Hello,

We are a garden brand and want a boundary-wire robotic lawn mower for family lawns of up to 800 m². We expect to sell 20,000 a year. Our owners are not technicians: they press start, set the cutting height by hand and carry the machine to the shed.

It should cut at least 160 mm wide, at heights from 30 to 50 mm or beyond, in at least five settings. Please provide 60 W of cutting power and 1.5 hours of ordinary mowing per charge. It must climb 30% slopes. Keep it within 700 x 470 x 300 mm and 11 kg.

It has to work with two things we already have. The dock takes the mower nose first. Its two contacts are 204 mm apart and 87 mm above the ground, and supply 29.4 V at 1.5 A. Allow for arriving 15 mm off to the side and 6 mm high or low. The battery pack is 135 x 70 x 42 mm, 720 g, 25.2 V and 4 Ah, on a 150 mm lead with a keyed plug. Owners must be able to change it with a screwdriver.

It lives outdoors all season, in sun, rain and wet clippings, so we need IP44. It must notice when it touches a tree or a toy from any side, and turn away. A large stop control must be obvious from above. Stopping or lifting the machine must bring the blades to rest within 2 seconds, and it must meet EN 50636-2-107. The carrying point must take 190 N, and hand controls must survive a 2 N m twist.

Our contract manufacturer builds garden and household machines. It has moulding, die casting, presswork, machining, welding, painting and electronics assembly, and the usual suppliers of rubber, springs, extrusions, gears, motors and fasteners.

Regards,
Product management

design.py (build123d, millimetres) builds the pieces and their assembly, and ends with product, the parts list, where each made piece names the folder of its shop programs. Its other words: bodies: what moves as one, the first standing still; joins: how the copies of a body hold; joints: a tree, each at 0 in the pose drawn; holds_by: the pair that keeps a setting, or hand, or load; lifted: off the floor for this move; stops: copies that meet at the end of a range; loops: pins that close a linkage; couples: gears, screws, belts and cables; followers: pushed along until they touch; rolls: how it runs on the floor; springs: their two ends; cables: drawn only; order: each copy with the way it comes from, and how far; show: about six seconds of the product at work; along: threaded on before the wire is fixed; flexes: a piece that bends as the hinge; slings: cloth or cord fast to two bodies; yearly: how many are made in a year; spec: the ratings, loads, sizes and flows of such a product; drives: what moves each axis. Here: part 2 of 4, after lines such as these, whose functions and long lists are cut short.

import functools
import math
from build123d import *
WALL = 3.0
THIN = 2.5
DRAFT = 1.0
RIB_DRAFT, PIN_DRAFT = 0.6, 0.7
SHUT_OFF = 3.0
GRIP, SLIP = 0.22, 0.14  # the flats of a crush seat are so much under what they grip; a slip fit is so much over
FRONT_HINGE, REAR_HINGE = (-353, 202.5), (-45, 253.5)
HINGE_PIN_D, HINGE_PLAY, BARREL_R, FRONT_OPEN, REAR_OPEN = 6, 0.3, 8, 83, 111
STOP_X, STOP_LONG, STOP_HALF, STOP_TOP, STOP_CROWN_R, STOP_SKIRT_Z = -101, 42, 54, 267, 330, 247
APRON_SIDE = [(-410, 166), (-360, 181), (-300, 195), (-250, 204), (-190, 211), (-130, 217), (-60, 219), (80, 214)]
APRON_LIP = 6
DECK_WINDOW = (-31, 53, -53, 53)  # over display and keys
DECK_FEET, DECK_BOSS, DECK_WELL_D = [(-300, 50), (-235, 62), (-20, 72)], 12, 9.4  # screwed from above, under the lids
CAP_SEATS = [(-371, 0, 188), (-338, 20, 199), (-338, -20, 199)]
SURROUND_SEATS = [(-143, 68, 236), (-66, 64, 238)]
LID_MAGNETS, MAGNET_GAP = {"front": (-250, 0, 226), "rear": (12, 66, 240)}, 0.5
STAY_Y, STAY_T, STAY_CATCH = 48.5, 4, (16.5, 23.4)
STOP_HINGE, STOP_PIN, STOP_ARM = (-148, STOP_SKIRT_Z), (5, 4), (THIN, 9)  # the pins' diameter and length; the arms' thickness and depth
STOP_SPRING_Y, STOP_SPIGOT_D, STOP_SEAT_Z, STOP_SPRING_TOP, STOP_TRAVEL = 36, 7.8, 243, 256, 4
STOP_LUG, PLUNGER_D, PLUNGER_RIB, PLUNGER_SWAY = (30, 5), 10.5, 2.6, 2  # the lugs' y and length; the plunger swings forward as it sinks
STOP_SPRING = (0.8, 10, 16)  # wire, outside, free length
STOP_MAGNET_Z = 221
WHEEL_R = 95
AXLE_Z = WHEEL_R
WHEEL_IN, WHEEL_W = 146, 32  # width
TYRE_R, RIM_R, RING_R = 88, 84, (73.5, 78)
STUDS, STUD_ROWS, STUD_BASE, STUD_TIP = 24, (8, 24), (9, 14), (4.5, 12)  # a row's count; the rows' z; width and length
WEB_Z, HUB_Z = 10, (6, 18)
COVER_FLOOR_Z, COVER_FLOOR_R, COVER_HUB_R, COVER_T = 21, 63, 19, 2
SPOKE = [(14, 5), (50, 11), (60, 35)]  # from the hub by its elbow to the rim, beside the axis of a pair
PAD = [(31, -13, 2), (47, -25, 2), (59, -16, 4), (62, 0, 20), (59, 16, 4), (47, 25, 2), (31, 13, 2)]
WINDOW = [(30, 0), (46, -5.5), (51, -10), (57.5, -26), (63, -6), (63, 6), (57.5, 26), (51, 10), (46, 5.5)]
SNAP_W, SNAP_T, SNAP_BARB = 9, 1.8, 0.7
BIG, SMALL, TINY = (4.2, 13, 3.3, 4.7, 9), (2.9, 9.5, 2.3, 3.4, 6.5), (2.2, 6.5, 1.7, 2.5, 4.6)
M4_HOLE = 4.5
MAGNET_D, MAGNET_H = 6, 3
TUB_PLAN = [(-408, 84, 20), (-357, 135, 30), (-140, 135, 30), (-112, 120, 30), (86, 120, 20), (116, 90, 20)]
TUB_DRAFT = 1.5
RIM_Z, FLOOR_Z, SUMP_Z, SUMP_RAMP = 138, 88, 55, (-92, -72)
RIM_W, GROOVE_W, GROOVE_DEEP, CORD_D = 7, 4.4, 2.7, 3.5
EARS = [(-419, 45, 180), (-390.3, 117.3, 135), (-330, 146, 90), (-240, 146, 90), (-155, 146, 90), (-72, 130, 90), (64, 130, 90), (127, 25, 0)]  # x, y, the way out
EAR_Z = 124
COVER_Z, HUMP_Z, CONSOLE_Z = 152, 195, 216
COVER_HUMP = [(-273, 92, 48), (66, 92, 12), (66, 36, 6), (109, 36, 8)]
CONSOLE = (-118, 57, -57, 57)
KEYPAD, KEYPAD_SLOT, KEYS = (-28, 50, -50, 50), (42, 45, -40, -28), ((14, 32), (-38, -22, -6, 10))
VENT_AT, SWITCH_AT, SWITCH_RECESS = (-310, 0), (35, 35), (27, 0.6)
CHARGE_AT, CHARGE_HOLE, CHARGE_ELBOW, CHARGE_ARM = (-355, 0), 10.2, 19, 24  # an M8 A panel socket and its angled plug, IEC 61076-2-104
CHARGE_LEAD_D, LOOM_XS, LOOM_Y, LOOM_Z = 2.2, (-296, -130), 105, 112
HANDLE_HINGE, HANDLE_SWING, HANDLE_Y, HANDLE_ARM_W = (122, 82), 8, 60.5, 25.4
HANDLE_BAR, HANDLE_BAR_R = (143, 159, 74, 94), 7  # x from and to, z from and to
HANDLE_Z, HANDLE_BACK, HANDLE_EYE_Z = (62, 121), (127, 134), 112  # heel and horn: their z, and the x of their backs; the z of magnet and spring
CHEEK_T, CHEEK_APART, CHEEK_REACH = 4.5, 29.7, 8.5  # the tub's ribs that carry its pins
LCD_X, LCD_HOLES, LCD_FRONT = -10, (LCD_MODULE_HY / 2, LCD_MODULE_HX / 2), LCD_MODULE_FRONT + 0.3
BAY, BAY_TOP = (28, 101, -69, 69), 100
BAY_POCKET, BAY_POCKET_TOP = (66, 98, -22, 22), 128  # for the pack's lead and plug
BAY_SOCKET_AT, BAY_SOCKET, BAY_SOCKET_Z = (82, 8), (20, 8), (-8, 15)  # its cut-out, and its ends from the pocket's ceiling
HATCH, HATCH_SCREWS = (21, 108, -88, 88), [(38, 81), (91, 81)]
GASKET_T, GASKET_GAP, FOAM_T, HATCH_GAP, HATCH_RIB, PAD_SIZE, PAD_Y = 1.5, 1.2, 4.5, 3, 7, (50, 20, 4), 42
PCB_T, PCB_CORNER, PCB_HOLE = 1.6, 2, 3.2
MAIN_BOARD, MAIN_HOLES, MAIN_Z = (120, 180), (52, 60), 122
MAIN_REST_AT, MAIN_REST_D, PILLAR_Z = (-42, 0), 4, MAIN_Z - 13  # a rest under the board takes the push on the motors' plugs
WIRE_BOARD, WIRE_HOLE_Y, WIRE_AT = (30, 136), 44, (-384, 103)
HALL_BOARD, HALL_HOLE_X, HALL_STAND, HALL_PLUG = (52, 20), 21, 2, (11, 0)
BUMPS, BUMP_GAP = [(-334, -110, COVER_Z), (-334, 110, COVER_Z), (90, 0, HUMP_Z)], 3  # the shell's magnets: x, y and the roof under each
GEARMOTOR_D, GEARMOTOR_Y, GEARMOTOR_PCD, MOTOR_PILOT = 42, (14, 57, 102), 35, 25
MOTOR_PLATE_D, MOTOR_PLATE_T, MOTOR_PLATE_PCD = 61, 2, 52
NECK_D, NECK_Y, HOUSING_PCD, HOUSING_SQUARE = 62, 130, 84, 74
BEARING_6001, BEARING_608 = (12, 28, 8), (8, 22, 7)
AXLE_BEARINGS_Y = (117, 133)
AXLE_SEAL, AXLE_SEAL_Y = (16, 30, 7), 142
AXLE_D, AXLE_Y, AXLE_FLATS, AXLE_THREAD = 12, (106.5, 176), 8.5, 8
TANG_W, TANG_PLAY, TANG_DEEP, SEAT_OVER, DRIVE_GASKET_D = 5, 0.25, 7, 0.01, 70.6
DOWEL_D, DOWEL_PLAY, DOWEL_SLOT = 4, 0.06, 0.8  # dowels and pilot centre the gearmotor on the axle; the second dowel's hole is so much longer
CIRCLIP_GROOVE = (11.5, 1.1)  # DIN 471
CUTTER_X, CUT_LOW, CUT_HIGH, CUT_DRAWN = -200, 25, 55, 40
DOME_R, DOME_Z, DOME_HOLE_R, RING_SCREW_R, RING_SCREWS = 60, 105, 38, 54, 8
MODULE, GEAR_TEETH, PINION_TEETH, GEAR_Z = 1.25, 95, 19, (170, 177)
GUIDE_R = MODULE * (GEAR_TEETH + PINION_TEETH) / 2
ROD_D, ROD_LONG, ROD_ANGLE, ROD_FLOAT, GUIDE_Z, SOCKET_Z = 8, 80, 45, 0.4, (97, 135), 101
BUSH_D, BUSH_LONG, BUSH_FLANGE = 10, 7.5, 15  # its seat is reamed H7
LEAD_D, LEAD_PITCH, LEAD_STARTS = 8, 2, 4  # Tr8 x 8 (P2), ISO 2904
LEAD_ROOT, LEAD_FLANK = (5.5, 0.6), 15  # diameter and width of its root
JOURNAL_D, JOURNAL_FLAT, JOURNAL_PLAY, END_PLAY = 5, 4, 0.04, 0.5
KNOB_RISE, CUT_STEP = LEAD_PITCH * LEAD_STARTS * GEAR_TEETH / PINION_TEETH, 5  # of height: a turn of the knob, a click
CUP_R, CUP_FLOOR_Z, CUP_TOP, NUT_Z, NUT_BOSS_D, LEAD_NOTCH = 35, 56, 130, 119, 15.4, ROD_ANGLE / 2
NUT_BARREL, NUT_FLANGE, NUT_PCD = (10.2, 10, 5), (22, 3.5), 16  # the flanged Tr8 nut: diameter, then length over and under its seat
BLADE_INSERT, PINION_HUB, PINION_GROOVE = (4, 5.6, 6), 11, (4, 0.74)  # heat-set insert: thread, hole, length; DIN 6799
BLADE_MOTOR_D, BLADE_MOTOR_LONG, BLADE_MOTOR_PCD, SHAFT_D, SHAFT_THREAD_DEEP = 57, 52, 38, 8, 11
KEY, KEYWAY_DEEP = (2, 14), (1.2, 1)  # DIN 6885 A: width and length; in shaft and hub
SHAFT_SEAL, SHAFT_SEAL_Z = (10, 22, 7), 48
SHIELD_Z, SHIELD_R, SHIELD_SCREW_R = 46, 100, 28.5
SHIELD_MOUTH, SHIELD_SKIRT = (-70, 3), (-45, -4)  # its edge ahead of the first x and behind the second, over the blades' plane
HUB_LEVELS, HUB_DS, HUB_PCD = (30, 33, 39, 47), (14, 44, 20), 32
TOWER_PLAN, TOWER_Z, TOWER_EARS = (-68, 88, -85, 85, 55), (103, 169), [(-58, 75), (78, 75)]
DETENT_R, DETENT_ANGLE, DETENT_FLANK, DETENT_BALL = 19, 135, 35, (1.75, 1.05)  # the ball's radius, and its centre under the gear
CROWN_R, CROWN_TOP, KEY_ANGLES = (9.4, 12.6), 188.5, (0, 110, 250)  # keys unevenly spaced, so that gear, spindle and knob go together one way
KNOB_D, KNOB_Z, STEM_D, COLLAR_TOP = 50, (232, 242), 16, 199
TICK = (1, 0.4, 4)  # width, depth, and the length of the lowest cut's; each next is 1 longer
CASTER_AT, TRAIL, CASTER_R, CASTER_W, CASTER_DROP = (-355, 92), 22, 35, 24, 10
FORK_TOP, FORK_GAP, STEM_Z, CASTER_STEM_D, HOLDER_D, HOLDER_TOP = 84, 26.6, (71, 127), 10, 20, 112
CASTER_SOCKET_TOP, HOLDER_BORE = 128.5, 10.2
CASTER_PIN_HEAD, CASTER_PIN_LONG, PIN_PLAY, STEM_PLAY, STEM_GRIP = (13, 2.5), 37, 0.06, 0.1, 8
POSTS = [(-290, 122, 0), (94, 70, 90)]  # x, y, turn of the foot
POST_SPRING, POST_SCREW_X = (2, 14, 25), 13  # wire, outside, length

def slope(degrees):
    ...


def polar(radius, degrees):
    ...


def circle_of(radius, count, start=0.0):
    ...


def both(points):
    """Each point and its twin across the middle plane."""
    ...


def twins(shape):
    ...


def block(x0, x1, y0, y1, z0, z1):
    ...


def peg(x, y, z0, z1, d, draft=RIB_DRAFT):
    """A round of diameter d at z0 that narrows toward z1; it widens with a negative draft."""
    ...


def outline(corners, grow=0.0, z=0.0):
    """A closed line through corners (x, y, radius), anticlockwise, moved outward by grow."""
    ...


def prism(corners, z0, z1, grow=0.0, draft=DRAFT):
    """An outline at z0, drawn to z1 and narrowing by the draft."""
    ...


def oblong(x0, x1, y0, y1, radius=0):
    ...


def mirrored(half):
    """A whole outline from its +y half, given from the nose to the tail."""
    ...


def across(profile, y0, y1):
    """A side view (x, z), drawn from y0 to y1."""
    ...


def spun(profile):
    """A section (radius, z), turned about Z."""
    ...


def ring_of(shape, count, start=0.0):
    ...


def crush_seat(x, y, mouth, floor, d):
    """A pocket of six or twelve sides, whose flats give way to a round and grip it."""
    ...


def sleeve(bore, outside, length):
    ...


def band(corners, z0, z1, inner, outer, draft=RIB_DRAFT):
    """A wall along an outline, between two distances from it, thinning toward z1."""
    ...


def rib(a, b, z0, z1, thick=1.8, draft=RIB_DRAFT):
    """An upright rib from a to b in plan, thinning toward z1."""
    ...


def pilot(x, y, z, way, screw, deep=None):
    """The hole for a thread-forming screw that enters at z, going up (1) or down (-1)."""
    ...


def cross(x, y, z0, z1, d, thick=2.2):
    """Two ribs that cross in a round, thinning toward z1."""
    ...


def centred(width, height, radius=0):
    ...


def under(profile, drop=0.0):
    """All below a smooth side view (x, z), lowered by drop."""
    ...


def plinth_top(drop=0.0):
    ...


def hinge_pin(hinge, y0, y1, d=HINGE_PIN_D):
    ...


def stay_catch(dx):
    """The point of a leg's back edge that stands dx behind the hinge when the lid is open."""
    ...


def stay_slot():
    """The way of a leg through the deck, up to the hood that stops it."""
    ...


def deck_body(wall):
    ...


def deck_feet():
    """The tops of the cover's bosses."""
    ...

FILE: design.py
def make_deck():
    window, plunger, pointer = oblong(*DECK_WINDOW, 6), STOP_X - PLUNGER_SWAY / 2, CUTTER_X + KNOB_D / 2 + 1.5
    # What lids and surround hide: screw wells, the knob's sleeve and pointer, the button's seats and cradles, the lids' cradles, stops and magnet seats and the well over the keys
    hanging = [*(peg(x, y, z, 260, DECK_WELL_D + 4.4, -RIB_DRAFT) for x, y, z in deck_feet()), prism(window, CONSOLE_Z + 1.5, 260, 2, -2)]
    standing = [peg(CUTTER_X, 0, COLLAR_TOP, KNOB_Z[0] - 8, STEM_D + 5.2, -RIB_DRAFT), peg(CUTTER_X, 0, KNOB_Z[0] - 8, KNOB_Z[0] - 0.4, STEM_D + 5.7),
                prism([(pointer, 0, 0.4), (pointer + 8, -1.8), (pointer + 8, 1.8)], KNOB_Z[1] - 1, KNOB_Z[0] - 3, draft=-RIB_DRAFT),
                peg(plunger, 0, STOP_SEAT_Z - 11, STOP_SEAT_Z, PLUNGER_D + 8), *twins(cross(STOP_X, STOP_SPRING_Y, STOP_SEAT_Z - 1, STOP_SEAT_Z + 3, STOP_SPIGOT_D))]
    (x, z), (d, long) = STOP_HINGE, STOP_PIN
    cradle = rib((x - 5.5, STOP_HALF + long / 2), (x + 5.5, STOP_HALF + long / 2), z - 16, z + 1.8, long - 0.3)
    standing += twins(cradle.cut(prism(oblong(x - d / 2 - 0.1, x + d / 2 + 0.1, 0, 70), z - d / 2 - 0.2, z + d, draft=-RIB_DRAFT)))
    for (x, z), y, foot in ((FRONT_HINGE, 37.2, 189), (REAR_HINGE, 44, 233)):
        standing += twins(rib((x - 3, y), (x + 3, y), foot, z - (HINGE_PIN_D + HINGE_PLAY) / 2, 2.4))
    holes = [prism(window, CONSOLE_Z, 260, 0, -2), peg(CUTTER_X, 0, COLLAR_TOP, 260, STEM_D + 0.6, -PIN_DRAFT), peg(plunger, 0, STOP_SEAT_Z, STOP_MAGNET_Z, PLUNGER_D + PLUNGER_SWAY + 1.2),
             *(peg(x, y, z, z - THIN, SMALL[3], 0) for x, y, z in (*CAP_SEATS, *both(SURROUND_SEATS)))]
    lip, end = map(stay_catch, STAY_CATCH)
    hanging += twins(prism(oblong(FRONT_HINGE[0] - 7.6, end[0] + 3.1, STAY_Y - 6.3, STAY_Y + 6.3), 184, 220, draft=-RIB_DRAFT)) + twins(rib((end[0], STAY_Y), DECK_FEET[0], 206, 188, 2))
    standing += twins(prism(oblong(lip[0], end[0] + 2.5, STAY_Y - 5.2, STAY_Y + 5.2), 193.5, lip[1] + THIN, (lip[1] - 193.5) * slope(DRAFT)))
    holes += twins(stay_slot())
    for x, y, z in LID_MAGNETS.values():
        face, foot = z - MAGNET_GAP / 2, plinth_top().find_intersection_points(Axis((x, y, 300), (0, 0, -1)))[0][0].Z - 1.2
        standing.append(peg(x, y, foot, face, MAGNET_D + 4.4))
        holes += [peg(x, y, face, face - MAGNET_H, MAGNET_D + SLIP, 0), peg(x, y, foot - 4, face - MAGNET_H - 2, MAGNET_D)]
    for x, y, z in deck_feet():
        holes += [peg(x, y, z, z + THIN, BIG[3], 0), peg(x, y, z + THIN, 260, DECK_WELL_D, -RIB_DRAFT)]
    with BuildPart() as deck:
        add(deck_body(0))
        add(deck_body(THIN).fuse(under(APRON_SIDE, APRON_LIP)).cut(*hanging), mode=Mode.SUBTRACT)
        add(standing)
        add(holes, mode=Mode.SUBTRACT)
    return deck.part


# ---------------------------------------------------------------- drive wheel

def flatted(d, flats, z0, z1, draft=0):
    """A round with two flats, which lie across y."""
    return peg(0, 0, z0, z1, d, draft) & prism(centred(2 * d, flats), z0, z1, draft=draft)


def make_wheel():
    inner, outer = RING_R
    lip = 3
    with BuildPart() as wheel:
        add(spun([(0, WEB_Z), (inner + 2.1, WEB_Z), (inner + THIN, WHEEL_W - lip - THIN), (RIM_R - 2.8, WHEEL_W - lip - THIN), (RIM_R - THIN, lip), (RIM_R, lip),
                  (RIM_R - 0.3, WHEEL_W - lip), (outer, WHEEL_W - lip), (outer - 0.1, WHEEL_W), (outer - 0.8, WHEEL_W + 0.8), (inner + 0.8, WHEEL_W + 0.8),
                  (inner, WHEEL_W), (inner - 0.4, WEB_Z + THIN), (0, WEB_Z + THIN)]))
        # Hub, ribs, the cover's seat and the slots for its snaps
        add([peg(0, 0, WEB_Z + 1, z, AXLE_D + 7.6) for z in HUB_Z])
        add(spun([(58, WEB_Z + 1), (60, WEB_Z + 1), (59.9, COVER_FLOOR_Z - COVER_T), (58.1, COVER_FLOOR_Z - COVER_T)]))
        add(ring_of(rib((8, 0), (RIM_R - 1.5, 0), WEB_Z + 1, HUB_Z[0] + 0.5, 2), 12, 15))
        add(ring_of(rib((inner + 1, 0), (RIM_R - 1.5, 0), WHEEL_W - lip - 1, WEB_Z, 2.4), 12, 15))
        add([flatted(AXLE_D + SLIP, AXLE_FLATS + SLIP, *HUB_Z), flatted(AXLE_D + 1.1, AXLE_FLATS + 1.1, HUB_Z[0], HUB_Z[0] + 0.6, 45)], mode=Mode.SUBTRACT)
        add(ring_of(block(COVER_FLOOR_R - 0.1, COVER_FLOOR_R + SNAP_T + 1.2, -SNAP_W / 2 - 0.2, SNAP_W / 2 + 0.2, WEB_Z, WEB_Z + THIN), 3), mode=Mode.SUBTRACT)
    return wheel.part


def stud_angles():
    """Where each of the two staggered rows begins."""
    return 0, 180 / STUDS


def make_tyre():
    def facets(r, z, width, length):
        return Wire.make_polygon([(r, a * width / 2, z + b * length / 2) for a, b in ((1, 0), (0.7, 1), (-0.7, 1), (-1, 0), (-0.7, -1), (0.7, -1))])

    with BuildPart() as tyre:
        add(spun([(RIM_R - THIN, 0), (TYRE_R - 1.2, 0), (TYRE_R - 0.15, 1), (TYRE_R, STUD_ROWS[0]), (TYRE_R, STUD_ROWS[1]), (TYRE_R - 0.15, WHEEL_W - 1), (TYRE_R - 1.2, WHEEL_W),
                  (RING_R[1] - 0.1, WHEEL_W), (RING_R[1], WHEEL_W - 3), (RIM_R - 0.3, WHEEL_W - 3), (RIM_R, 3), (RIM_R - THIN + 0.1, 3)]))
        for z, start in zip(STUD_ROWS, stud_angles()):
            add(ring_of(Solid.make_loft([facets(TYRE_R - 1, z, *STUD_BASE), facets(WHEEL_R - 0.03, z, *STUD_TIP)], ruled=True), STUDS, start))
    return tyre.part


def spoke(side, wall):
    """One bent spoke of a pair, as a ridge on the cover's floor."""
    (a, b, c), edge = (Vector(x, side * y) for x, y in SPOKE), []
    u, v = (Vector(0, 0, 1).cross(q - p).normalized() for p, q in ((a, b), (b, c)))
    mitre = (u + v) / (1 + u.dot(v))
    corners = [(p.X, p.Y) for p in (a - u * 5, b - mitre * 5, c - v * 5, c + v * 5, b + mitre * 5, a + u * 5)]
    return prism(corners, COVER_FLOOR_Z - 1 - wall, WHEEL_W - 1.5 - wall, grow=-wall * 0.8, draft=11)


def cover_face(wall):
    """All behind the wheel cover's face, set back by wall."""
    rim = RING_R[0] - 0.4
    dish = spun([(0, wall * -1), (rim + wall, -wall), (rim + wall, WHEEL_W - 0.5 - wall), (rim - 3 + wall * 0.6, WHEEL_W - 0.5 - wall), (rim - 5 + wall, WHEEL_W - 3 - wall * 0.6),
                 (COVER_FLOOR_R + wall * 0.7, COVER_FLOOR_Z - wall), (0, COVER_FLOOR_Z - wall)])
    hub = spun([(0, 15 - wall), (COVER_HUB_R + 2 - wall, 15 - wall), (COVER_HUB_R - wall, WHEEL_W - 0.5 - wall), (COVER_HUB_R - 1.5 - wall, WHEEL_W + 0.8 - wall), (0, WHEEL_W + 1.2 - wall)])
    pad = prism(PAD, COVER_FLOOR_Z - 1 - wall, COVER_FLOOR_Z + 4 - wall, grow=-wall * 0.6, draft=25)
    return dish.fuse(hub, *ring_of(pad, 3, 60), *(s for side in (-1, 1) for s in ring_of(spoke(side, wall), 3)))


def cover_window():
    """It runs on down to a snap arm's barb."""
    return prism(WINDOW, WEB_Z - 0.1, 40, draft=-SHUT_OFF)


def make_wheel_cover():
    r, low = COVER_FLOOR_R, WEB_Z - 3.5
    hook = [(r - SNAP_BARB, COVER_FLOOR_Z - 1), (r - SNAP_BARB, WEB_Z - 0.8), (r + 0.6, low), (r + SNAP_T - 0.2, low), (r + SNAP_T + 0.5, COVER_FLOOR_Z - 1)]
    with BuildPart() as cover:
        add(cover_face(0) & peg(0, 0, 5, 40, 2 * (RING_R[0] - 0.4), 0))
        add(cover_face(COVER_T), mode=Mode.SUBTRACT)
        add(ring_of(across(hook, -SNAP_W, SNAP_W) & prism(centred(200, SNAP_W), COVER_FLOOR_Z, low), 3))
        add(ring_of(cover_window(), 3), mode=Mode.SUBTRACT)
    return cover.part


def axle_steps():
    """Where the seal's land begins and ends, and where the wheel's seat ends."""
    return AXLE_BEARINGS_Y[1] + BEARING_6001[2], WHEEL_IN + HUB_Z[0], WHEEL_IN + HUB_Z[1] - 0.1


def make_axle():
    """Along z, from the middle of the mower. The bearing seats are m5."""
    (start, end), (collar, seat, shoulder) = AXLE_Y, axle_steps()
    groove, r, fit, seal = AXLE_BEARINGS_Y[0] - CIRCLIP_GROOVE[1], AXLE_D / 2, (AXLE_D + SEAT_OVER) / 2, AXLE_SEAL[0] / 2
    relief = AXLE_THREAD / 2 - 0.8
    with BuildPart() as axle:
        add(spun([(0, start), (fit - 0.5, start), (fit, start + 0.5), (fit, groove), (CIRCLIP_GROOVE[0] / 2, groove), (CIRCLIP_GROOVE[0] / 2, AXLE_BEARINGS_Y[0]), (fit, AXLE_BEARINGS_Y[0]),
                  (fit, collar), (seal, collar), (seal, seat - 1.5), (seal - 0.5, seat), (r, seat), (r, shoulder - 0.5), (r - 0.5, shoulder), (relief, shoulder), (relief, shoulder + 2),
                  (AXLE_THREAD / 2, shoulder + 2), (AXLE_THREAD / 2, end - 0.8), (relief, end), (0, end)]))
        with Locations(*[(0, side * (AXLE_FLATS / 2 + 2), seat) for side in (-1, 1)]):
            Box(AXLE_D, 4, shoulder - seat, align=(Align.CENTER, Align.CENTER, Align.MIN), mode=Mode.SUBTRACT)
        with Locations((0, 0, start)):
            Box(AXLE_D + 2, TANG_W + TANG_PLAY, 2 * TANG_DEEP, mode=Mode.SUBTRACT)
    return axle.part


def make_axle_housing():
    """Along z, from the middle of the mower."""
    inner, outer = AXLE_BEARINGS_Y
    seat, width, seal = BEARING_6001[1] / 2, BEARING_6001[2], AXLE_SEAL[1] / 2
    flange, end, plate = NECK_Y + GASKET_GAP, AXLE_SEAL_Y + AXLE_SEAL[2], GEARMOTOR_Y[2] + MOTOR_PLATE_T
    boss, r, dowel = MOTOR_PLATE_PCD / 2, SMALL[4] / 2, (DOWEL_D - DOWEL_PLAY) / 2
    with BuildPart() as housing:
        add(prism(centred(HOUSING_SQUARE, HOUSING_SQUARE, 8), flange, flange + WALL))
        add([peg(0, 0, flange, inner, 2 * seat + 5.8, DRAFT), peg(0, 0, flange, end, 2 * seal + 5.2)])
        add(spun([(NECK_D / 2 - 3.45, flange), (NECK_D / 2 - 3.05, plate), (NECK_D / 2 - 1.15, plate), (NECK_D / 2 - 0.75, flange - 6), (NECK_D / 2 - 0.25, flange - 5), (NECK_D / 2 - 0.15, flange)]))
        add(ring_of(prism([(boss - r, -r, r - 0.2), (boss + r - 0.5, -r), (boss + r - 0.5, r), (boss - r, r, r - 0.2)], plate, flange, draft=-RIB_DRAFT), 4))
        add(ring_of(rib((seat + 1, 0), (boss, 0), flange, inner + 1), 4))
        add(ring_of(rib((boss - dowel - 0.5, 0), (boss + dowel + 0.8, 0), flange, plate, 2 * dowel + 0.8), 2, 45))
        add(ring_of(Pos(boss, 0) * spun([(0, plate), (dowel, plate), (dowel, plate - 2.2), (dowel - 0.6, plate - 3), (0, plate - 3)]), 2, 45))
        add(ring_of(across([(seal + 1, flange + 2), (HOUSING_SQUARE / 2 - 5, flange + 2), (HOUSING_SQUARE / 2 - 5, flange + 4), (seal + 1, end - 5)], -1, 1) &
                    rib((0, 0), (40, 0), flange, end, 2), 8, 22.5))
        add(spun([(0, inner), (seat + 0.6, inner), (seat - 1.5, inner + 2.1), (seat - 1.3, AXLE_SEAL_Y - 2.3),
                  (seal - 0.15, AXLE_SEAL_Y), (seal - 0.03, end - 0.5), (seal + 0.3, end), (0, end)]), mode=Mode.SUBTRACT)
        add([crush_seat(0, 0, z0, z1, 2 * seat) for z0, z1 in ((inner, inner + width), (AXLE_SEAL_Y, outer))], mode=Mode.SUBTRACT)
        add(ring_of(pilot(boss, 0, plate, 1, SMALL, 10), 4) + ring_of(peg(boss, 0, flange + WALL, plate + 12, 3.6), 4), mode=Mode.SUBTRACT)
        with PolarLocations(HOUSING_PCD / 2, 4, 45):
            Hole(BIG[3] / 2, 200)
    return housing.part


def make_motor_plate():
    with BuildPart() as plate:
        with BuildSketch():
            Circle(MOTOR_PLATE_D / 2)
            Circle((MOTOR_PILOT + DOWEL_PLAY) / 2, mode=Mode.SUBTRACT)
            with Locations(polar(MOTOR_PLATE_PCD / 2, 45)):
                Circle(DOWEL_D / 2, mode=Mode.SUBTRACT)
            with Locations(polar(-MOTOR_PLATE_PCD / 2, 45)):
                SlotCenterToCenter(DOWEL_SLOT, DOWEL_D, rotation=45, mode=Mode.SUBTRACT)
            with PolarLocations(GEARMOTOR_PCD / 2, 4, 45):
                Circle(M4_HOLE / 2, mode=Mode.SUBTRACT)
            with PolarLocations(MOTOR_PLATE_PCD / 2, 4):
                Circle(SMALL[3] / 2, mode=Mode.SUBTRACT)
        extrude(amount=MOTOR_PLATE_T)
    return plate.part


def make_drive_gasket():
    return sleeve(NECK_D, DRIVE_GASKET_D, GASKET_T)


def make_gearmotor_case():
    back, middle, face = GEARMOTOR_Y
    r = GEARMOTOR_D / 2
    with BuildPart() as case:
        add(spun([(0, back), (r - 2, back), (r - 0.5, back + 1.5), (r - 0.5, back + 9), (r - 1, back + 9), (r - 1, middle), (r, middle), (r, face), (MOTOR_PILOT / 2, face),
                  (MOTOR_PILOT / 2, face + MOTOR_PLATE_T), (4.02, face + MOTOR_PLATE_T), (4.02, face - 12), (16.05, face - 12), (16.05, face - 18), (0, face - 18)]))
        add(ring_of(peg(GEARMOTOR_PCD / 2, 0, face, face - 8, 4, 0), 4, 45), mode=Mode.SUBTRACT)
    return case.part


def make_gearmotor_output():
    face = GEARMOTOR_Y[2]
    with BuildPart() as output:
        add([peg(0, 0, face - 17.95, face - 12.05, 32, 0), peg(0, 0, face - 13, AXLE_Y[0] - 0.5, 8, 0), flatted(8, TANG_W, face, AXLE_Y[0] + TANG_DEEP - 0.5)])
    return output.part


# ---------------------------------------------------------------- tub and cover

def axle_place(side):
    """z runs along the axle to that side."""
    return Plane((0, 0, AXLE_Z), x_dir=(1, 0, 0), z_dir=(0, side, 0)).location


def rod_places():
    """Either side of the lead screw and close to it, so that its push doesn't cock the carrier."""
    return both([polar(GUIDE_R, ROD_ANGLE)])


def rod_seat(x, y, mouth, floor):
    """For a guide rod. The right one is a slot, so that its rod can follow the carrier."""
    half = (ROD_D + SLIP) / 2
    plan = oblong(x - half, x + half, y - half - ROD_FLOAT, y + half + ROD_FLOAT, half - 0.01)
    step = math.copysign(0.4, floor - mouth)
    if y < 0:
        return peg(x, y, mouth, floor, 2 * half, 0).fuse(peg(x, y, mouth, mouth + step, 2 * half + 0.8, 45))
    return prism(plan, mouth, floor, draft=0).fuse(prism(plan, mouth, mouth + step, 0.4, 45))


def tub_body(wall):
    back, front = SUMP_RAMP
    under_nose = across([(-450, 0), (front + 20 + wall * 0.6, 0), (front + wall * 0.6, SUMP_Z + wall), (back + wall * 0.6, FLOOR_Z + wall), (-450, FLOOR_Z + wall)], -200, 200)
    with BuildPart() as body:
        add(prism(mirrored(TUB_PLAN), RIM_Z, SUMP_Z + wall, -wall, TUB_DRAFT).cut(under_nose))
        fillet(body.edges().filter_by(lambda e: e.bounding_box().max.Z < FLOOR_Z + wall + 0.1 and e.bounding_box().size.Z < 0.1 and e.center().X < back - 1), 5 - wall)
    return body.part


def tub_hollows(wall):
    """What stands up into the tub from below: the cutter's dome, the casters' sockets, the battery's bay with its pocket, and three pillars for the board."""
    return [peg(CUTTER_X, 0, FLOOR_Z, DOME_Z + wall, 2 * (DOME_R + wall), 2),
            *(peg(x, y, FLOOR_Z, CASTER_SOCKET_TOP + wall * 0.8, HOLDER_D + 0.2 + 1.8 * wall) for x, y in both([CASTER_AT])),
            prism(oblong(*BAY, 3), SUMP_Z, BAY_TOP + wall, wall), prism(oblong(*BAY_POCKET, 3), BAY_TOP, BAY_POCKET_TOP + wall * 0.8, wall * 0.8),
            *(peg(x, y, SUMP_Z, PILLAR_Z + wall * 0.8, 9 + 1.6 * wall, DRAFT) for x, y in (*both([(-MAIN_HOLES[0], MAIN_HOLES[1])]), MAIN_REST_AT))]


def lift_board_z():
    return CASTER_SOCKET_TOP + WALL * 0.8 + HALL_STAND


def ring_screws():
    return circle_of(RING_SCREW_R, RING_SCREWS, 180 / RING_SCREWS)


def ear_places():
    return [(x, side * y, side * way) for x, y, way in EARS for side in (-1, 1)]


def tail_x(z):
    """The outside of the tub's tail."""
    return TUB_PLAN[-1][0] - (RIM_Z - z) * slope(TUB_DRAFT)


def handle_board_x():
    """The back of the Hall board that stands inside the tail."""
    return tail_x(HANDLE_EYE_Z) - WALL - HALL_STAND


def handle_bore(d):
    return hinge_pin(HANDLE_HINGE, HANDLE_Y - CHEEK_APART / 2 - CHEEK_T, 200, d)


def make_tub():
    plan, floor, sump = mirrored(TUB_PLAN), FLOOR_Z + WALL, SUMP_Z + WALL
    bosses, holes = [], []

    def boss(x, y, z0, z1, screw, way):
        """A boss from z0 to z1, with its pilot from the top (-1) or from under the floor (1)."""
        bosses.append(peg(x, y, z1, z0 - 1, screw[4], -RIB_DRAFT))
        holes.append(pilot(x, y, z1 if way < 0 else z0 - WALL, way, screw, z1 - z0 if way < 0 else z1 - z0 + 0.5))

    for x, y in both(TOWER_EARS):
        boss(CUTTER_X + x, y, floor, TOWER_Z[0], BIG, -1)
    for x, y in both(HATCH_SCREWS):
        boss(x, y, sump, sump + 11, BIG, 1)
    for x, y in ring_screws():
        boss(CUTTER_X + x, y, DOME_Z + WALL, DOME_Z + WALL + 10, BIG, 1)
    for side in (-1, 1):
        boss(WIRE_AT[0], side * WIRE_HOLE_Y, floor, WIRE_AT[1], SMALL, -1)
        boss(MAIN_HOLES[0], side * MAIN_HOLES[1], BAY_TOP + WALL, MAIN_Z, SMALL, -1)
        boss(-MAIN_HOLES[0], side * MAIN_HOLES[1], MAIN_Z - 10.6, MAIN_Z, SMALL, -1)
        for y in (side * CASTER_AT[1] - HALL_HOLE_X, side * CASTER_AT[1] + HALL_HOLE_X):
            x, top = CASTER_AT[0], lift_board_z()
            bosses += [peg(x, y, top, floor - 1, BIG[4] - 1.2, -RIB_DRAFT), rib((x, y), (x, side * CASTER_AT[1]), floor - 1, top - 8, 2.2)]
            holes += [pilot(x, y, FLOOR_Z, 1, BIG, 28), pilot(x, y, top, -1, SMALL, 14)]
    bosses.append(peg(*MAIN_REST_AT, MAIN_Z, PILLAR_Z + 1, MAIN_REST_D, -RIB_DRAFT))
    journal = (JOURNAL_D + 0.1) / 2
    bosses += [peg(CUTTER_X + x, y, GUIDE_Z[0] - END_PLAY, floor - 1, 12.6, -RIB_DRAFT) for x, y in rod_places()]
    bosses += [peg(CUTTER_X + GUIDE_R, 0, SOCKET_Z, floor - 1, JOURNAL_D + 5.6, -RIB_DRAFT), rib((CUTTER_X + DOME_R, 0), (CUTTER_X + GUIDE_R, 0), floor - 1, SOCKET_Z - 1, 2.4)]
    holes += [*(rod_seat(CUTTER_X + x, y, GUIDE_Z[0] - END_PLAY, floor) for x, y in rod_places()),
              Pos(CUTTER_X + GUIDE_R, 0) * spun([(0, floor), (journal, floor), (journal, SOCKET_Z - 0.3), (journal + 0.3, SOCKET_Z), (0, SOCKET_Z)])]
    for x, y, way in ear_places():
        wall = Vector(x, y) - Vector(*polar(12.5, way))
        bosses += [peg(x, y, RIM_Z, EAR_Z, BIG[4]), rib((x, y), (wall.X, wall.Y), RIM_Z - 4, EAR_Z, 2.2)]
        holes.append(pilot(x, y, RIM_Z, -1, BIG, RIM_Z - EAR_Z))
    for side in (-1, 1):
        wall = TUB_PLAN[3][1] - 2.7
        neck = [peg(0, 0, NECK_Y, wall, NECK_D + 8.4, -RIB_DRAFT), *ring_of(peg(HOUSING_PCD / 2, 0, NECK_Y + GASKET_GAP, wall, BIG[4] - 0.4, -RIB_DRAFT), 4, 45)]
        bores = [peg(0, 0, NECK_Y, wall - 3, NECK_D + 0.2), *ring_of(pilot(HOUSING_PCD / 2, 0, NECK_Y + GASKET_GAP, -1, BIG, 11.2), 4, 45)]
        bosses += [axle_place(side) * shape for shape in neck]
        holes += [axle_place(side) * shape for shape in bores]
    bosses += [rib((x, -y), (x, y), z - 1, z + 5.5, 2.2) for x, y, z in ((-310, 132, floor), (-285, 132, floor), (-26, 116, sump), (0, 116, sump))]
    for x, y in both([(x, LOOM_Y) for x in LOOM_XS]):  # forks for the looms
        bosses.append(rib((x, y - 9), (x, y + 9), floor - 1, RIM_Z - 6, 2.6).cut(prism(oblong(x - 3, x + 3, y - 1.7, y + 1.7), LOOM_Z, RIM_Z, draft=-RIB_DRAFT)))
    (x, z), back, walls = HANDLE_HINGE, handle_board_x(), prism(plan, RIM_Z, SUMP_Z, -WALL / 2, TUB_DRAFT)
    for y in (HANDLE_Y - CHEEK_APART / 2, HANDLE_Y + CHEEK_APART / 2):
        bosses += twins(rib((tail_x(RIM_Z) - WALL + 0.2, y), (x + CHEEK_REACH, y), RIM_Z, z - 10, CHEEK_T))
    slot = prism(oblong(back - PCB_T - 0.05, back + 0.05, -HANDLE_Y - HALL_BOARD[0] / 2, HALL_BOARD[0] / 2 - HANDLE_Y), HANDLE_EYE_Z - HALL_BOARD[1] / 2, RIM_Z, draft=-RIB_DRAFT)
    for y in (side * aside - HANDLE_Y for side in (-1, 1) for aside in (HALL_HOLE_X - 2, HALL_BOARD[0] / 2 + 1.2)):  # the handle's board drops between these
        bosses.append((rib((BAY[1] + 1, y), (tail_x(RIM_Z), y), HANDLE_EYE_Z + 4, sump - 1, 1.8, -RIB_DRAFT) & walls).cut(slot))
    holes += [band(plan, RIM_Z, RIM_Z - GROOVE_DEEP, 0, GROOVE_W), peg(CUTTER_X, 0, DOME_Z, DOME_Z + WALL, 2 * DOME_HOLE_R), peg(*CHARGE_AT, FLOOR_Z, floor, CHARGE_HOLE, 0),
              Pos(*BAY_SOCKET_AT) * prism(centred(*BAY_SOCKET), BAY_POCKET_TOP, BAY_POCKET_TOP + WALL, draft=0), *twins(handle_bore(BEARING_608[0] + PIN_PLAY))]
    with BuildPart() as tub:
        add([tub_body(0), prism(plan, RIM_Z, RIM_Z - GROOVE_DEEP - THIN, RIM_W)])
        add(tub_body(WALL), mode=Mode.SUBTRACT)
        add(tub_hollows(WALL) + bosses)
        add(tub_hollows(0) + holes, mode=Mode.SUBTRACT)
    return tub.part


def make_cover_seal():
    """A round cord of 30 Shore A, about its middle plane."""
    path = outline(mirrored(TUB_PLAN), GROOVE_W / 2)
    with BuildPart() as seal:
        with BuildSketch(Plane(path @ 0, z_dir=path % 0)):
            Circle(CORD_D / 2)
        sweep(path=path)
    return seal.part


def cover_body(wall):
    tiers = [(mirrored(TUB_PLAN), RIM_Z - 2.5 - wall, COVER_Z, -WALL - 0.35), (mirrored(COVER_HUMP), COVER_Z - 5, HUMP_Z, 0), (oblong(*CONSOLE, 10), HUMP_Z - 5, CONSOLE_Z, 0)]
    solids = []
    for plan, z0, z1, grow in tiers:
        with BuildPart() as tier:
            add(prism(plan, z0, z1 - wall, grow - wall, TUB_DRAFT))
            if not wall:
                chamfer(tier.faces().sort_by(Axis.Z)[-1].edges(), 1.2)
        solids.append(tier.part)
    return solids[0].fuse(*solids[1:])


def post_places():
    return [Location((x, y, COVER_Z), turn) for x, y, turn in both(POSTS)]


def post_screws():
    return [(place * Pos(x, 0)).position for place in post_places() for x in (-POST_SCREW_X, POST_SCREW_X)]


def hall_places():
    """The Hall boards that hang under the cover: the stop button's, then the shell's."""
    roofs = [(STOP_X - PLUNGER_SWAY, 0, CONSOLE_Z), *BUMPS]
    return [Location((x, y, z - WALL - HALL_STAND), (180, 0, 0 if y else 90)) for x, y, z in roofs]

def make_cover():
    plan, roof = mirrored(TUB_PLAN), CONSOLE_Z - WALL
    finger = rib((handle_board_x() - 5, -HANDLE_Y), (handle_board_x() + 1, -HANDLE_Y), COVER_Z - 1, HANDLE_EYE_Z + HALL_BOARD[1] / 2 + 0.2, 2.6)  # it keeps the handle's board down
    bosses = [peg(CUTTER_X, 0, HUMP_Z - 1, COLLAR_TOP, STEM_D + 8), finger, *(peg(x, y, z, z - DECK_BOSS - 1, BIG[4], -RIB_DRAFT) for x, y, z in deck_feet())]
    holes = [peg(CUTTER_X, 0, HUMP_Z - WALL, COLLAR_TOP, STEM_D + 0.4, 0), peg(CUTTER_X, 0, HUMP_Z - WALL, HUMP_Z - WALL + 1, STEM_D + 2.4, 45), peg(CUTTER_X, 0, COLLAR_TOP, COLLAR_TOP - 2.6, STEM_D + 3.2, 0),
             peg(*VENT_AT, COVER_Z, COVER_Z - WALL, 12, 0), peg(*SWITCH_AT, CONSOLE_Z, roof, 20, 0), peg(*SWITCH_AT, CONSOLE_Z, CONSOLE_Z - SWITCH_RECESS[1], SWITCH_RECESS[0]),
             *(pilot(x, y, z, -1, BIG) for x, y, z in deck_feet()),
             prism(oblong(LCD_X - 9, LCD_X + 9, -33, 33, 1), CONSOLE_Z, roof), prism(oblong(*KEYPAD_SLOT, 1), CONSOLE_Z, roof)]
    for spot in post_screws():
        bosses.append(peg(spot.X, spot.Y, COVER_Z - 1, COVER_Z - 14, BIG[4] - 0.4))
        holes.append(pilot(spot.X, spot.Y, COVER_Z, -1, BIG, 11.5))
    for x, y, z in ((place * Pos(side * HALL_HOLE_X, 0)).position for place in hall_places() for side in (-1, 1)):
        bosses += [peg(x, y, z + HALL_STAND + 2, end, SMALL[4]) for end in (z + 11, z)]
        holes.append(pilot(x, y, z, 1, SMALL, 9))
    for x, y in both([(LCD_X + side * LCD_HOLES[0], LCD_HOLES[1]) for side in (-1, 1)]):
        bosses.append(peg(x, y, roof + 1, roof - LCD_FRONT, TINY[4]))
        holes.append(pilot(x, y, roof - LCD_FRONT, 1, TINY, 7.5))
    with BuildPart() as cover:
        add([cover_body(0), prism(plan, RIM_Z, RIM_Z + WALL, RIM_W), *(peg(x, y, RIM_Z, RIM_Z + WALL, BIG[4] + 1) for x, y, _ in both(EARS))])
        add(cover_body(WALL), mode=Mode.SUBTRACT)
        add(bosses)
        add(holes + [peg(x, y, RIM_Z, RIM_Z + WALL, BIG[3], 0) for x, y, _ in both(EARS)], mode=Mode.SUBTRACT)
    return cover.part


def handle_face():
    """Its edge toward the tub (x, z): the heel lies on the tail at rest, the horn when it is lifted."""
    (x, z), (low, high) = HANDLE_HINGE, HANDLE_Z
    horn = Vector(tail_x(high) - x, high - z).rotate(Axis.Z, -HANDLE_SWING)
    return [(tail_x(low), low), (x - BEARING_608[0] / 2 - WALL, z), (x + horn.X, z + horn.Y)]


def handle_back():
    """Its open side (x, z), from the horn to the heel."""
    _, back, low, high = HANDLE_BAR
    return [(HANDLE_BACK[1], HANDLE_Z[1]), (back, high), (back, low), (HANDLE_BACK[0], HANDLE_Z[0])]


def handle_magnet_x():
    return handle_face()[-1][0] - 0.6


def handle_spring_x():
    """Its foot on the tail, and its seat in the right horn."""
    foot = tail_x(HANDLE_EYE_Z + STOP_SPRING[1] / 2)
    return foot, foot + STOP_SPRING_TOP - STOP_SEAT_Z


def make_handle():
    """The bar is smooth and round where the fingers pull on it, and open to the rear."""
    (front, back, low, high), (heel, horn), half = HANDLE_BAR, HANDLE_Z, HANDLE_ARM_W / 2
    aft = Plane.YZ.location
    stock = lambda wall: aft * prism(oblong(HANDLE_Y - half, HANDLE_Y + half, heel - 0.47, horn + 0.4, 3), back, 110, -wall, RIB_DRAFT)
    behind = lambda wall: across([(x + wall, z) for x, z in [(handle_face()[0][0], heel - 1), *handle_face(), (handle_face()[-1][0], horn + 1)]] + [(200, horn + 1), (200, heel - 1)], 0, 100)
    seat, magnet = handle_spring_x()[1], handle_magnet_x()
    eyes = [(HANDLE_Y, seat, STOP_SPRING[1] + 0.8), (-HANDLE_Y, magnet + MAGNET_H, MAGNET_D)]
    with BuildPart() as bar:
        add(aft * prism(oblong(-HANDLE_Y, HANDLE_Y, low, high), back, front))
        fillet(bar.faces().sort_by(Axis.X)[0].edges().filter_by(Axis.Y), HANDLE_BAR_R)
    with BuildPart() as hollow:
        add(aft * prism(oblong(half - HANDLE_Y, HANDLE_Y - half, low + WALL, high - WALL), back, front + WALL))
        fillet(hollow.faces().sort_by(Axis.X)[0].edges().filter_by(Axis.Y), HANDLE_BAR_R - WALL)
        add([aft * rib((y, low), (y, high), front, back, 2.2) for y in range(-32, 33, 16)], mode=Mode.SUBTRACT)
    bosses = [aft * peg(y, HANDLE_EYE_Z, floor + THIN, 110, d + 4.4, -RIB_DRAFT) for y, floor, d in eyes]
    seats = [aft * peg(HANDLE_Y, HANDLE_EYE_Z, seat, 110, eyes[0][2], -RIB_DRAFT), aft * crush_seat(-HANDLE_Y, HANDLE_EYE_Z, magnet - 2, magnet + MAGNET_H, MAGNET_D)]
    with BuildPart() as handle:
        add([bar.part, *twins(stock(0) & behind(0) & across([*handle_back(), (HANDLE_BACK[0], 50), (100, 50), (100, 130), (HANDLE_BACK[1], 130)], 0, 100))])
        add([*hollow.solids(), *(pocket.cut(*bosses) for pocket in twins(stock(THIN) & behind(THIN)))], mode=Mode.SUBTRACT)
        add(seats + twins(hinge_pin(HANDLE_HINGE, 0, 100, BEARING_608[0] + 0.2)), mode=Mode.SUBTRACT)
    return handle.part


def make_battery_hatch():
    """Its ribs carry the gasket's push from end to end."""
    face = SUMP_Z - HATCH_GAP
    low, middle = face - WALL - HATCH_RIB, sum(HATCH[:2]) / 2
    with BuildPart() as hatch:
        add([prism(oblong(*HATCH, 8), face, face - WALL), band(oblong(*HATCH, 8), face - 1, low, -2.5, -0.1)])
        add([rib((middle + x, HATCH[2] + 1), (middle + x, HATCH[3] - 1), face - 1, low + 0.2, 2.4) for x in (-16, 0, 16)])
        add([peg(x, y, face, SUMP_Z, BIG[4]) for x, y in both(HATCH_SCREWS)])
        add([rib((BAY[0] + 3, y), (BAY[1] - 3, y), face, SUMP_Z, 2.2) for y in range(-60, 61, 30)])
        with Locations(*[(x, y, SUMP_Z) for x, y in both(HATCH_SCREWS)]):
            Hole(BIG[3] / 2, 10)
    return hatch.part


def hatch_gasket_lines():
    return [centred(BAY[1] - BAY[0] + 2 * grow, BAY[3] - BAY[2] + 2 * grow, 2.5 + grow) for grow in (5.5, 0.5)]


def make_hatch_gasket():
    outer, inner = hatch_gasket_lines()
    with BuildPart() as gasket:
        add(prism(outer, 0, FOAM_T, draft=0))
        add(prism(inner, 0, FOAM_T, draft=0), mode=Mode.SUBTRACT)
    return gasket.part


def make_battery_pad():
    with BuildPart() as pad:
        with BuildSketch():
            RectangleRounded(*PAD_SIZE)
        extrude(amount=FOAM_T)
    return pad.part


def board(size, holes):
    with BuildPart() as plate:
        with BuildSketch():
            RectangleRounded(*size, PCB_CORNER)
            with Locations(*holes):
                Circle(PCB_HOLE / 2, mode=Mode.SUBTRACT)
        extrude(amount=PCB_T)
    return plate.part


def make_main_board():
    return board(MAIN_BOARD, both([(side * MAIN_HOLES[0], MAIN_HOLES[1]) for side in (-1, 1)]))


def make_wire_sensor_board():
    return board(WIRE_BOARD, both([(0, WIRE_HOLE_Y)]))


def make_hall_board():
    return board(HALL_BOARD, [(-HALL_HOLE_X, 0), (HALL_HOLE_X, 0)])


# ---------------------------------------------------------------- cutter and its height drive

def lead_notch():
    return prism(oblong(25, 45, -4, 4), CUP_TOP - 1, CUP_TOP - 15, draft=SHUT_OFF).rotate(Axis.Z, LEAD_NOTCH)


def carrier_arm(side_view):
    """A channel from the cup, along x."""
    top = CUP_TOP - 1
    webs = [rib((0, y), (GUIDE_R, y), top - 1, DOME_Z, 2.5) & across([(0, top), (0, side_view[0][1]), *side_view, (GUIDE_R, top)], -9, 9) for y in (-5.8, 5.8)]
    return prism(oblong(0, GUIDE_R, -7.4, 7.4), top, top - WALL).fuse(*webs)


def make_carrier(cored=False):
    """At the lowest cut the nut's arm stands on the tub's dome. Cored: as it leaves the mould, before the bushes' seats are reamed."""
    floor, skirt = CUP_FLOOR_Z + WALL, SHIELD_Z + GASKET_GAP
    top, seal, ends = CUP_TOP - 1, SHAFT_SEAL[1] / 2, (GUIDE_Z[0] + 1, GUIDE_Z[1] - 1)
    dome, heel = DOME_Z + WALL, GUIDE_R - NUT_FLANGE[0] / 2 - 2
    with BuildPart() as carrier:
        add([peg(0, 0, skirt, top, 2 * CUP_R, -RIB_DRAFT), carrier_arm([(heel, dome), (heel + 2, NUT_Z + 0.5), (GUIDE_R, NUT_Z + 0.5)])])
        add([carrier_arm([(GUIDE_R, dome + 2)]).rotate(Axis.Z, side * ROD_ANGLE) for side in (-1, 1)])
        add([peg(x, y, top, z, BUSH_D + 5.4) for x, y in rod_places() for z in ends] + [peg(GUIDE_R, 0, top, NUT_Z, NUT_BOSS_D), *twins(peg(GUIDE_R, NUT_PCD / 2, top, NUT_Z, SMALL[4]))])
        add([peg(0, 0, floor, top, 2 * (CUP_R - 2.9), -RIB_DRAFT), peg(0, 0, skirt, CUP_FLOOR_Z, 2 * (CUP_R - THIN))], mode=Mode.SUBTRACT)
        add([peg(0, 0, CUP_FLOOR_Z, SHAFT_SEAL_Z, 2 * seal + 5.4), *ring_of(peg(SHIELD_SCREW_R, 0, CUP_FLOOR_Z, SHIELD_Z, BIG[4]), 4, 45)])
        add(spun([(0, SHAFT_SEAL_Z), (seal + 0.4, SHAFT_SEAL_Z), (seal, SHAFT_SEAL_Z + 0.6), (seal, SHAFT_SEAL_Z + SHAFT_SEAL[2]), (8, SHAFT_SEAL_Z + SHAFT_SEAL[2]), (8, floor - 2.2),
                  (MOTOR_PILOT / 2 + 0.1, floor - 2.2), (MOTOR_PILOT / 2 + 0.1, floor), (0, floor)]), mode=Mode.SUBTRACT)
        add(ring_of(pilot(SHIELD_SCREW_R, 0, SHIELD_Z, 1, BIG, 11.4), 4, 45) + ring_of(peg(BLADE_MOTOR_PCD / 2, 0, CUP_FLOOR_Z, floor, M4_HOLE, 0), 4), mode=Mode.SUBTRACT)
        for x, y in rod_places():
            add([peg(x, y, *ends[::-1], BUSH_D - 0.3 * cored, RIB_DRAFT * cored), *(peg(x, y, z, z + way * 0.8, BUSH_D + 0.8, 45) for z, way in zip(ends, (1, -1)))], mode=Mode.SUBTRACT)
        add([peg(GUIDE_R, 0, NUT_Z, top, NUT_BARREL[0] + 0.2, -RIB_DRAFT), *twins(pilot(GUIDE_R, NUT_PCD / 2, NUT_Z, 1, SMALL, 8)), lead_notch()], mode=Mode.SUBTRACT)
    return carrier.part


def top_stop():
    """Both stops of the carrier stand at the lead screw, so that the knob bends nothing."""
    return CUP_TOP - 1 + CUT_HIGH - CUT_LOW


def detent_places():
    """Two plungers face each other, so that the gear lies level."""
    return circle_of(DETENT_R, 2, DETENT_ANGLE)


def make_tower():
    low, high = TOWER_Z
    plan, stop = oblong(*TOWER_PLAN), top_stop()
    rod_stop, rod_top = GUIDE_Z[1] + CUT_HIGH - CUT_LOW + END_PLAY, FLOOR_Z + WALL + ROD_LONG
    with BuildPart() as tower:
        add(prism(plan, low, high, draft=TUB_DRAFT))
        chamfer(tower.faces().sort_by(Axis.Z)[-1].edges(), 1.2)
        for x, y in both(TOWER_EARS):
            add(Location((x, y, 0), math.degrees(math.atan2(y, math.copysign(y, x)))) * prism(oblong(-14, 6, -6, 6, 5), low, low + WALL))
        add(prism(plan, low, high - WALL, -THIN, TUB_DRAFT), mode=Mode.SUBTRACT)
        add([peg(x, y, high - 1, z, 13) for x, y in rod_places() for z in (rod_stop, rod_top + THIN)])
        add([peg(GUIDE_R, 0, high - 1, z, 11) for z in (stop, GEAR_Z[0] - 0.3)] + [peg(x, y, high - 1, z, 11) for x, y in detent_places() for z in (high - 9, GEAR_Z[0] - 0.3)])
        add(rib((GUIDE_R, 0), (TOWER_PLAN[1] - THIN, 0), high - 1.5, stop + 0.5, 2.4))
        add([peg(0, 0, high - 1, GEAR_Z[0], 24).cut(peg(0, 0, high, GEAR_Z[0], 18, 0)), peg(0, 0, high - 1, GEAR_Z[1] + 0.1, BIG[4], 0), peg(0, 0, high - 1, high - 6, BIG[4])])
        add([rod_seat(x, y, rod_stop, rod_top + 0.2) for x, y in rod_places()] + [crush_seat(x, y, GEAR_Z[0], GEAR_Z[0] - 7.3, 6) for x, y in detent_places()], mode=Mode.SUBTRACT)
        add([peg(GUIDE_R, 0, stop, GEAR_Z[0], JOURNAL_D + 0.1, 0), peg(GUIDE_R, 0, stop, stop + 0.5, JOURNAL_D + 1, 45), pilot(0, 0, GEAR_Z[1] + 1, -1, BIG, 16)], mode=Mode.SUBTRACT)
        add([peg(x, y, low, low + WALL, BIG[3], 0) for x, y in both(TOWER_EARS)], mode=Mode.SUBTRACT)
        add(tower_gate(), mode=Mode.SUBTRACT)
    return tower.part


def tower_gate():
    """The way out for the blade motor's lead."""
    return prism(oblong(60, 100, 22, 50), TOWER_Z[0], TOWER_Z[1] - 14, draft=5)


def gear_outline(teeth, z):
    """Involute teeth of 20 degrees, a tooth on +x, with 0.2 of backlash in the pair."""
    pitch, edges = MODULE * teeth / 2, []
    base, root, tip = pitch * math.cos(math.radians(20)), pitch - 1.25 * MODULE, pitch + MODULE
    involute = lambda r: math.degrees(math.tan(a := math.acos(min(base / r, 1))) - a)
    half = lambda r: 90 / teeth - math.degrees(0.06 / pitch) + involute(pitch) - involute(r)
    at = lambda r, angle: (*polar(r, angle), z)
    for k in range(teeth):
        middle = 360 * k / teeth
        up, down = ([at(r, middle + side * half(r)) for r in (root, pitch, tip)] for side in (-1, 1))
        edges += [Edge.make_three_point_arc(*up), Edge.make_line(up[2], down[2]), Edge.make_three_point_arc(*down[::-1]),
                  Edge.make_line(down[0], at(root, middle + 360 / teeth - half(root)))]
    return Face(Wire(edges))


def keys(r0, r1, z0, z1, thick, draft=RIB_DRAFT):
    return [rib((r0, 0), (r1, 0), z0, z1, thick, draft).rotate(Axis.Z, angle) for angle in KEY_ANGLES]


def make_height_gear():
    """It has a dimple for each step of height."""
    (low, high), (inner, outer), (ball, centre) = GEAR_Z, CROWN_R, DETENT_BALL
    rim, deep = MODULE * (GEAR_TEETH / 2 - 1.25) - THIN, ball / math.cos(math.radians(DETENT_FLANK)) - centre
    dimple = spun([(0, low), (deep / slope(DETENT_FLANK), low), (0.2 / slope(DETENT_FLANK), low + deep - 0.2), (0, low + deep - 0.2)])
    with BuildPart() as gear:
        extrude(gear_outline(GEAR_TEETH, low), high - low, dir=(0, 0, 1))
        add(peg(0, 0, high, low + THIN, 2 * rim, DRAFT), mode=Mode.SUBTRACT)
        add([peg(0, 0, low + 1, high, BIG[4] + 5.2), *ring_of(rib((6, 0), (rim + 1, 0), low + 1, high - 1), 6, 30)])
        add(spun([(inner, low + 1), (outer, low + 1), (outer - 0.2, CROWN_TOP), (inner + 0.2, CROWN_TOP)]))  # the crown that the spindle's keys drop into
        add([peg(0, 0, low, high, BIG[4] + 0.2, 0), *keys(inner - 1, outer + 1, high + 1, CROWN_TOP, 4, -DRAFT)], mode=Mode.SUBTRACT)
        add(ring_of(Pos(DETENT_R, 0) * dimple, round(KNOB_RISE / CUT_STEP), DETENT_ANGLE), mode=Mode.SUBTRACT)
    return gear.part


def journal_flat(z0, z1):
    return peg(0, 0, z0, z1, JOURNAL_D + 0.1, 0) & block(-5, JOURNAL_FLAT - JOURNAL_D / 2 + 0.08, -5, 5, z0, z1)


def make_pinion():
    low, high = GEAR_Z
    with BuildPart() as pinion:
        extrude(gear_outline(PINION_TEETH, low), high - low + 0.5, dir=(0, 0, 1))
        add(spun([(5.3, low + THIN), (8, low + THIN), (8.1, high + 1), (5.2, high + 1)]), mode=Mode.SUBTRACT)
        add(peg(0, 0, low + 1, low + PINION_HUB, 10.9))
        add(journal_flat(low, low + PINION_HUB), mode=Mode.SUBTRACT)
    return pinion.part


def pinion_clip_z():
    return GEAR_Z[0] + PINION_HUB + 0.2


def lead_screw_levels():
    """Its lower end, the top of its thread and its upper end."""
    return FLOOR_Z + WALL + 1, top_stop() - END_PLAY, pinion_clip_z() + 2.3


def lead_grooves(low, high, root, mouth, play=0.0):
    """A thread's grooves between two levels, a turn each, cut from the radius mouth to the radius root."""
    lead, narrow = LEAD_PITCH * LEAD_STARTS, (LEAD_ROOT[1] + play) / 2
    wide = narrow + abs(mouth - root) * slope(LEAD_FLANK)
    section = Face(Wire.make_polygon([(root, 0, -narrow), (mouth, 0, -wide), (mouth, 0, wide), (root, 0, narrow)]))
    turn = Solid.sweep(section, Edge.make_helix(lead, lead, root), is_frenet=True)
    return [Pos(0, 0, low + lead * k) * start for k in range(math.ceil((high - low) / lead)) for start in ring_of(turn, LEAD_STARTS, 20)]


def make_lead_screw():
    (low, stop, high), r, journal = lead_screw_levels(), LEAD_D / 2, (JOURNAL_D - JOURNAL_PLAY) / 2
    clip, (groove, wide) = pinion_clip_z(), PINION_GROOVE
    with BuildPart() as screw:
        add(spun([(0, low), (journal - 0.4, low), (journal, low + 0.4), (journal, SOCKET_Z), (r - 0.3, SOCKET_Z), (r, SOCKET_Z + 0.3), (r, stop - 0.3), (r - 0.3, stop), (journal, stop),
                  (journal, clip), (groove / 2, clip), (groove / 2, clip + wide), (journal, clip + wide), (journal, high - 0.4), (journal - 0.4, high), (0, high)]))
        add(block(JOURNAL_FLAT - JOURNAL_D / 2, 5, -5, 5, GEAR_Z[0], high), mode=Mode.SUBTRACT)
        add(lead_grooves(SOCKET_Z - LEAD_PITCH, stop + LEAD_PITCH, LEAD_ROOT[0] / 2, r + 0.2), mode=Mode.SUBTRACT)
    return screw.part


def knob_turn(cut):
    """From the drawn height."""
    return 360 * (cut - CUT_DRAWN) / KNOB_RISE


def make_knob():
    """The tick of the height that is set stands at the deck's pointer."""
    (low, high), (wide, deep, long), edge = KNOB_Z, TICK, KNOB_D / 2 - 3
    with BuildPart() as knob:
        add(peg(0, 0, low, high, KNOB_D, 2))
        chamfer(knob.faces().sort_by(Axis.Z)[-1].edges(), 1)
        add(peg(0, 0, low, high - THIN, KNOB_D - 6, 2), mode=Mode.SUBTRACT)
        add(ring_of(peg(KNOB_D / 2 + 2.6, 0, low, high, 7, -2), 16, 180 / 16), mode=Mode.SUBTRACT)
        add([peg(0, 0, high - 1, low, STEM_D + 3.6).cut(peg(0, 0, high - THIN, low, STEM_D - 0.8, -PIN_DRAFT)), *keys(4, KNOB_D / 2 - 2, high - 1, low + 0.3, 2.2)])
        Hole(SMALL[3] / 2, 2 * high)
        for k, cut in enumerate(range(CUT_LOW, CUT_HIGH + 1, CUT_STEP)):
            add(block(edge - long - k, edge, -wide / 2, wide / 2, high - deep, high).rotate(Axis.Z, -knob_turn(cut)), mode=Mode.SUBTRACT)
    return knob.part


def make_knob_coupling():
    """A hollow spindle that stands in the gear's crown and rises through the cover's seal to the knob; a web shuts its bore."""
    low, top, seal = GEAR_Z[1] + 2, KNOB_Z[1] - THIN, COLLAR_TOP - 1.3
    web, root = top - 12, STEM_D + 2 * (seal - CROWN_TOP) * slope(PIN_DRAFT)
    with BuildPart() as coupling:
        add([peg(0, 0, CROWN_TOP, top, root, PIN_DRAFT), peg(0, 0, CROWN_TOP, low, root), peg(0, 0, CROWN_TOP, CROWN_TOP + WALL, 2 * CROWN_R[1])])
        add(keys(7, CROWN_R[1] - 0.4, CROWN_TOP, low, 4))
        add([peg(0, 0, low, web - THIN, root - 4.6), peg(0, 0, top, web, STEM_D - 5.6).cut(peg(0, 0, top, web, SMALL[4] - 0.5, -RIB_DRAFT))], mode=Mode.SUBTRACT)
        add([pilot(0, 0, top, -1, SMALL, 9.5), *keys(4, STEM_D, KNOB_Z[0], top, 2.2, -RIB_DRAFT)], mode=Mode.SUBTRACT)
    return coupling.part


def bellows_folds():
    low = SHIELD_Z + CUT_DRAWN - CUT_LOW + 3
    return [(DOME_HOLE_R + 0.7 + 6.4 * (k % 2), low + (DOME_Z - low - 4.5) * k / 8) for k in range(9)]


def make_bellows():
    """As it stands at the drawn height: a lip under the cup, four folds and a flange under the dome."""
    folds, t, lip = bellows_folds(), 0.7, CUP_R - 1.7
    low = folds[0][1] - 3
    with BuildPart() as bellows:
        add(spun([(lip, low), (folds[0][0] + t, low), *((r + t, z) for r, z in folds), (folds[0][0] + t, DOME_Z - GASKET_T), (RING_SCREW_R - 4.5, DOME_Z - GASKET_T), (RING_SCREW_R - 4.5, DOME_Z),
                  (folds[0][0] - t, DOME_Z), *((r - t - 0.9 * (k % 2), z) for k, (r, z) in enumerate(folds[::-1])), (folds[0][0] - t, low + GASKET_T), (lip, low + GASKET_T)]))
    return bellows.part


def make_clamp_ring():
    face = DOME_Z - GASKET_GAP
    with BuildPart() as ring:
        add(spun([(RING_SCREW_R - 7.8, face - THIN), (RING_SCREW_R + 4.5, face - THIN), (RING_SCREW_R + 4.4, DOME_Z), (RING_SCREW_R - 3.8, DOME_Z), (RING_SCREW_R - 3.8, face),
                  (RING_SCREW_R - 7.7, face)]))
        with Locations(*ring_screws()):
            Hole(BIG[3] / 2, 200)
    return ring.part


def under_shield():
    """Its skirt hides the blades from the sides and from behind; at the front it lets the grass in."""
    (x0, mouth), (x1, skirt), far = SHIELD_MOUTH, SHIELD_SKIRT, 2 * SHIELD_R
    return across([(-far, -50), (far, -50), (far, CUT_LOW + skirt), (x1, CUT_LOW + skirt), (x0, CUT_LOW + mouth), (-far, CUT_LOW + mouth)], -far, far)


def make_blade_shield():
    r, z, low = SHIELD_R, SHIELD_Z, CUT_LOW + SHIELD_SKIRT[1]
    with BuildPart() as shield:
        add(spun([(HUB_DS[1] / 2 + 0.8, z), (r - 12, z), (r - 0.6, z - 9), (r, low), (r - THIN, low), (r - 3, z - 10.3), (r - 13, z - THIN), (HUB_DS[1] / 2 + 0.8, z - THIN)]))
        add(under_shield(), mode=Mode.SUBTRACT)
        add(ring_of(rib((CUP_R + 8, 0), (r - 14, 0), z - 1, z + 3), 12))
        add(spun([(CUP_R - 1.4, z - 1), (CUP_R + 1, z - 1), (CUP_R + 0.9, z - THIN - 4), (CUP_R - 1.3, z - THIN - 4)]))  # it backs the bellows' lip
        with PolarLocations(SHIELD_SCREW_R, 4, 45):
            Hole(BIG[3] / 2, 200)
    return shield.part


def make_hub():
    """Keyed on the motor's shaft, and drawn up against its shoulder by a screw in the shaft's end."""
    (low, face, back, top), (spigot, flange, body) = HUB_LEVELS, HUB_DS
    with BuildPart() as hub:
        add(spun([(0, low), (spigot / 2 - 0.5, low), (spigot / 2, low + 0.5), (spigot / 2, face), (flange / 2, face), (flange / 2, back), (body / 2, back), (body / 2, top - 0.5),
                  (body / 2 - 0.5, top), (0, top)]))
        add(spun([(0, low), (SHAFT_D / 2, low), (SHAFT_D / 2, top - 0.4), (SHAFT_D / 2 + 0.4, top), (0, top)]), mode=Mode.SUBTRACT)
        with PolarLocations(HUB_PCD / 2, 3, 60):
            Hole(2, 100)  # M4
        add(block(0, SHAFT_D / 2 + KEYWAY_DEEP[1], -KEY[0] / 2, KEY[0] / 2, low, top), mode=Mode.SUBTRACT)
    return hub.part
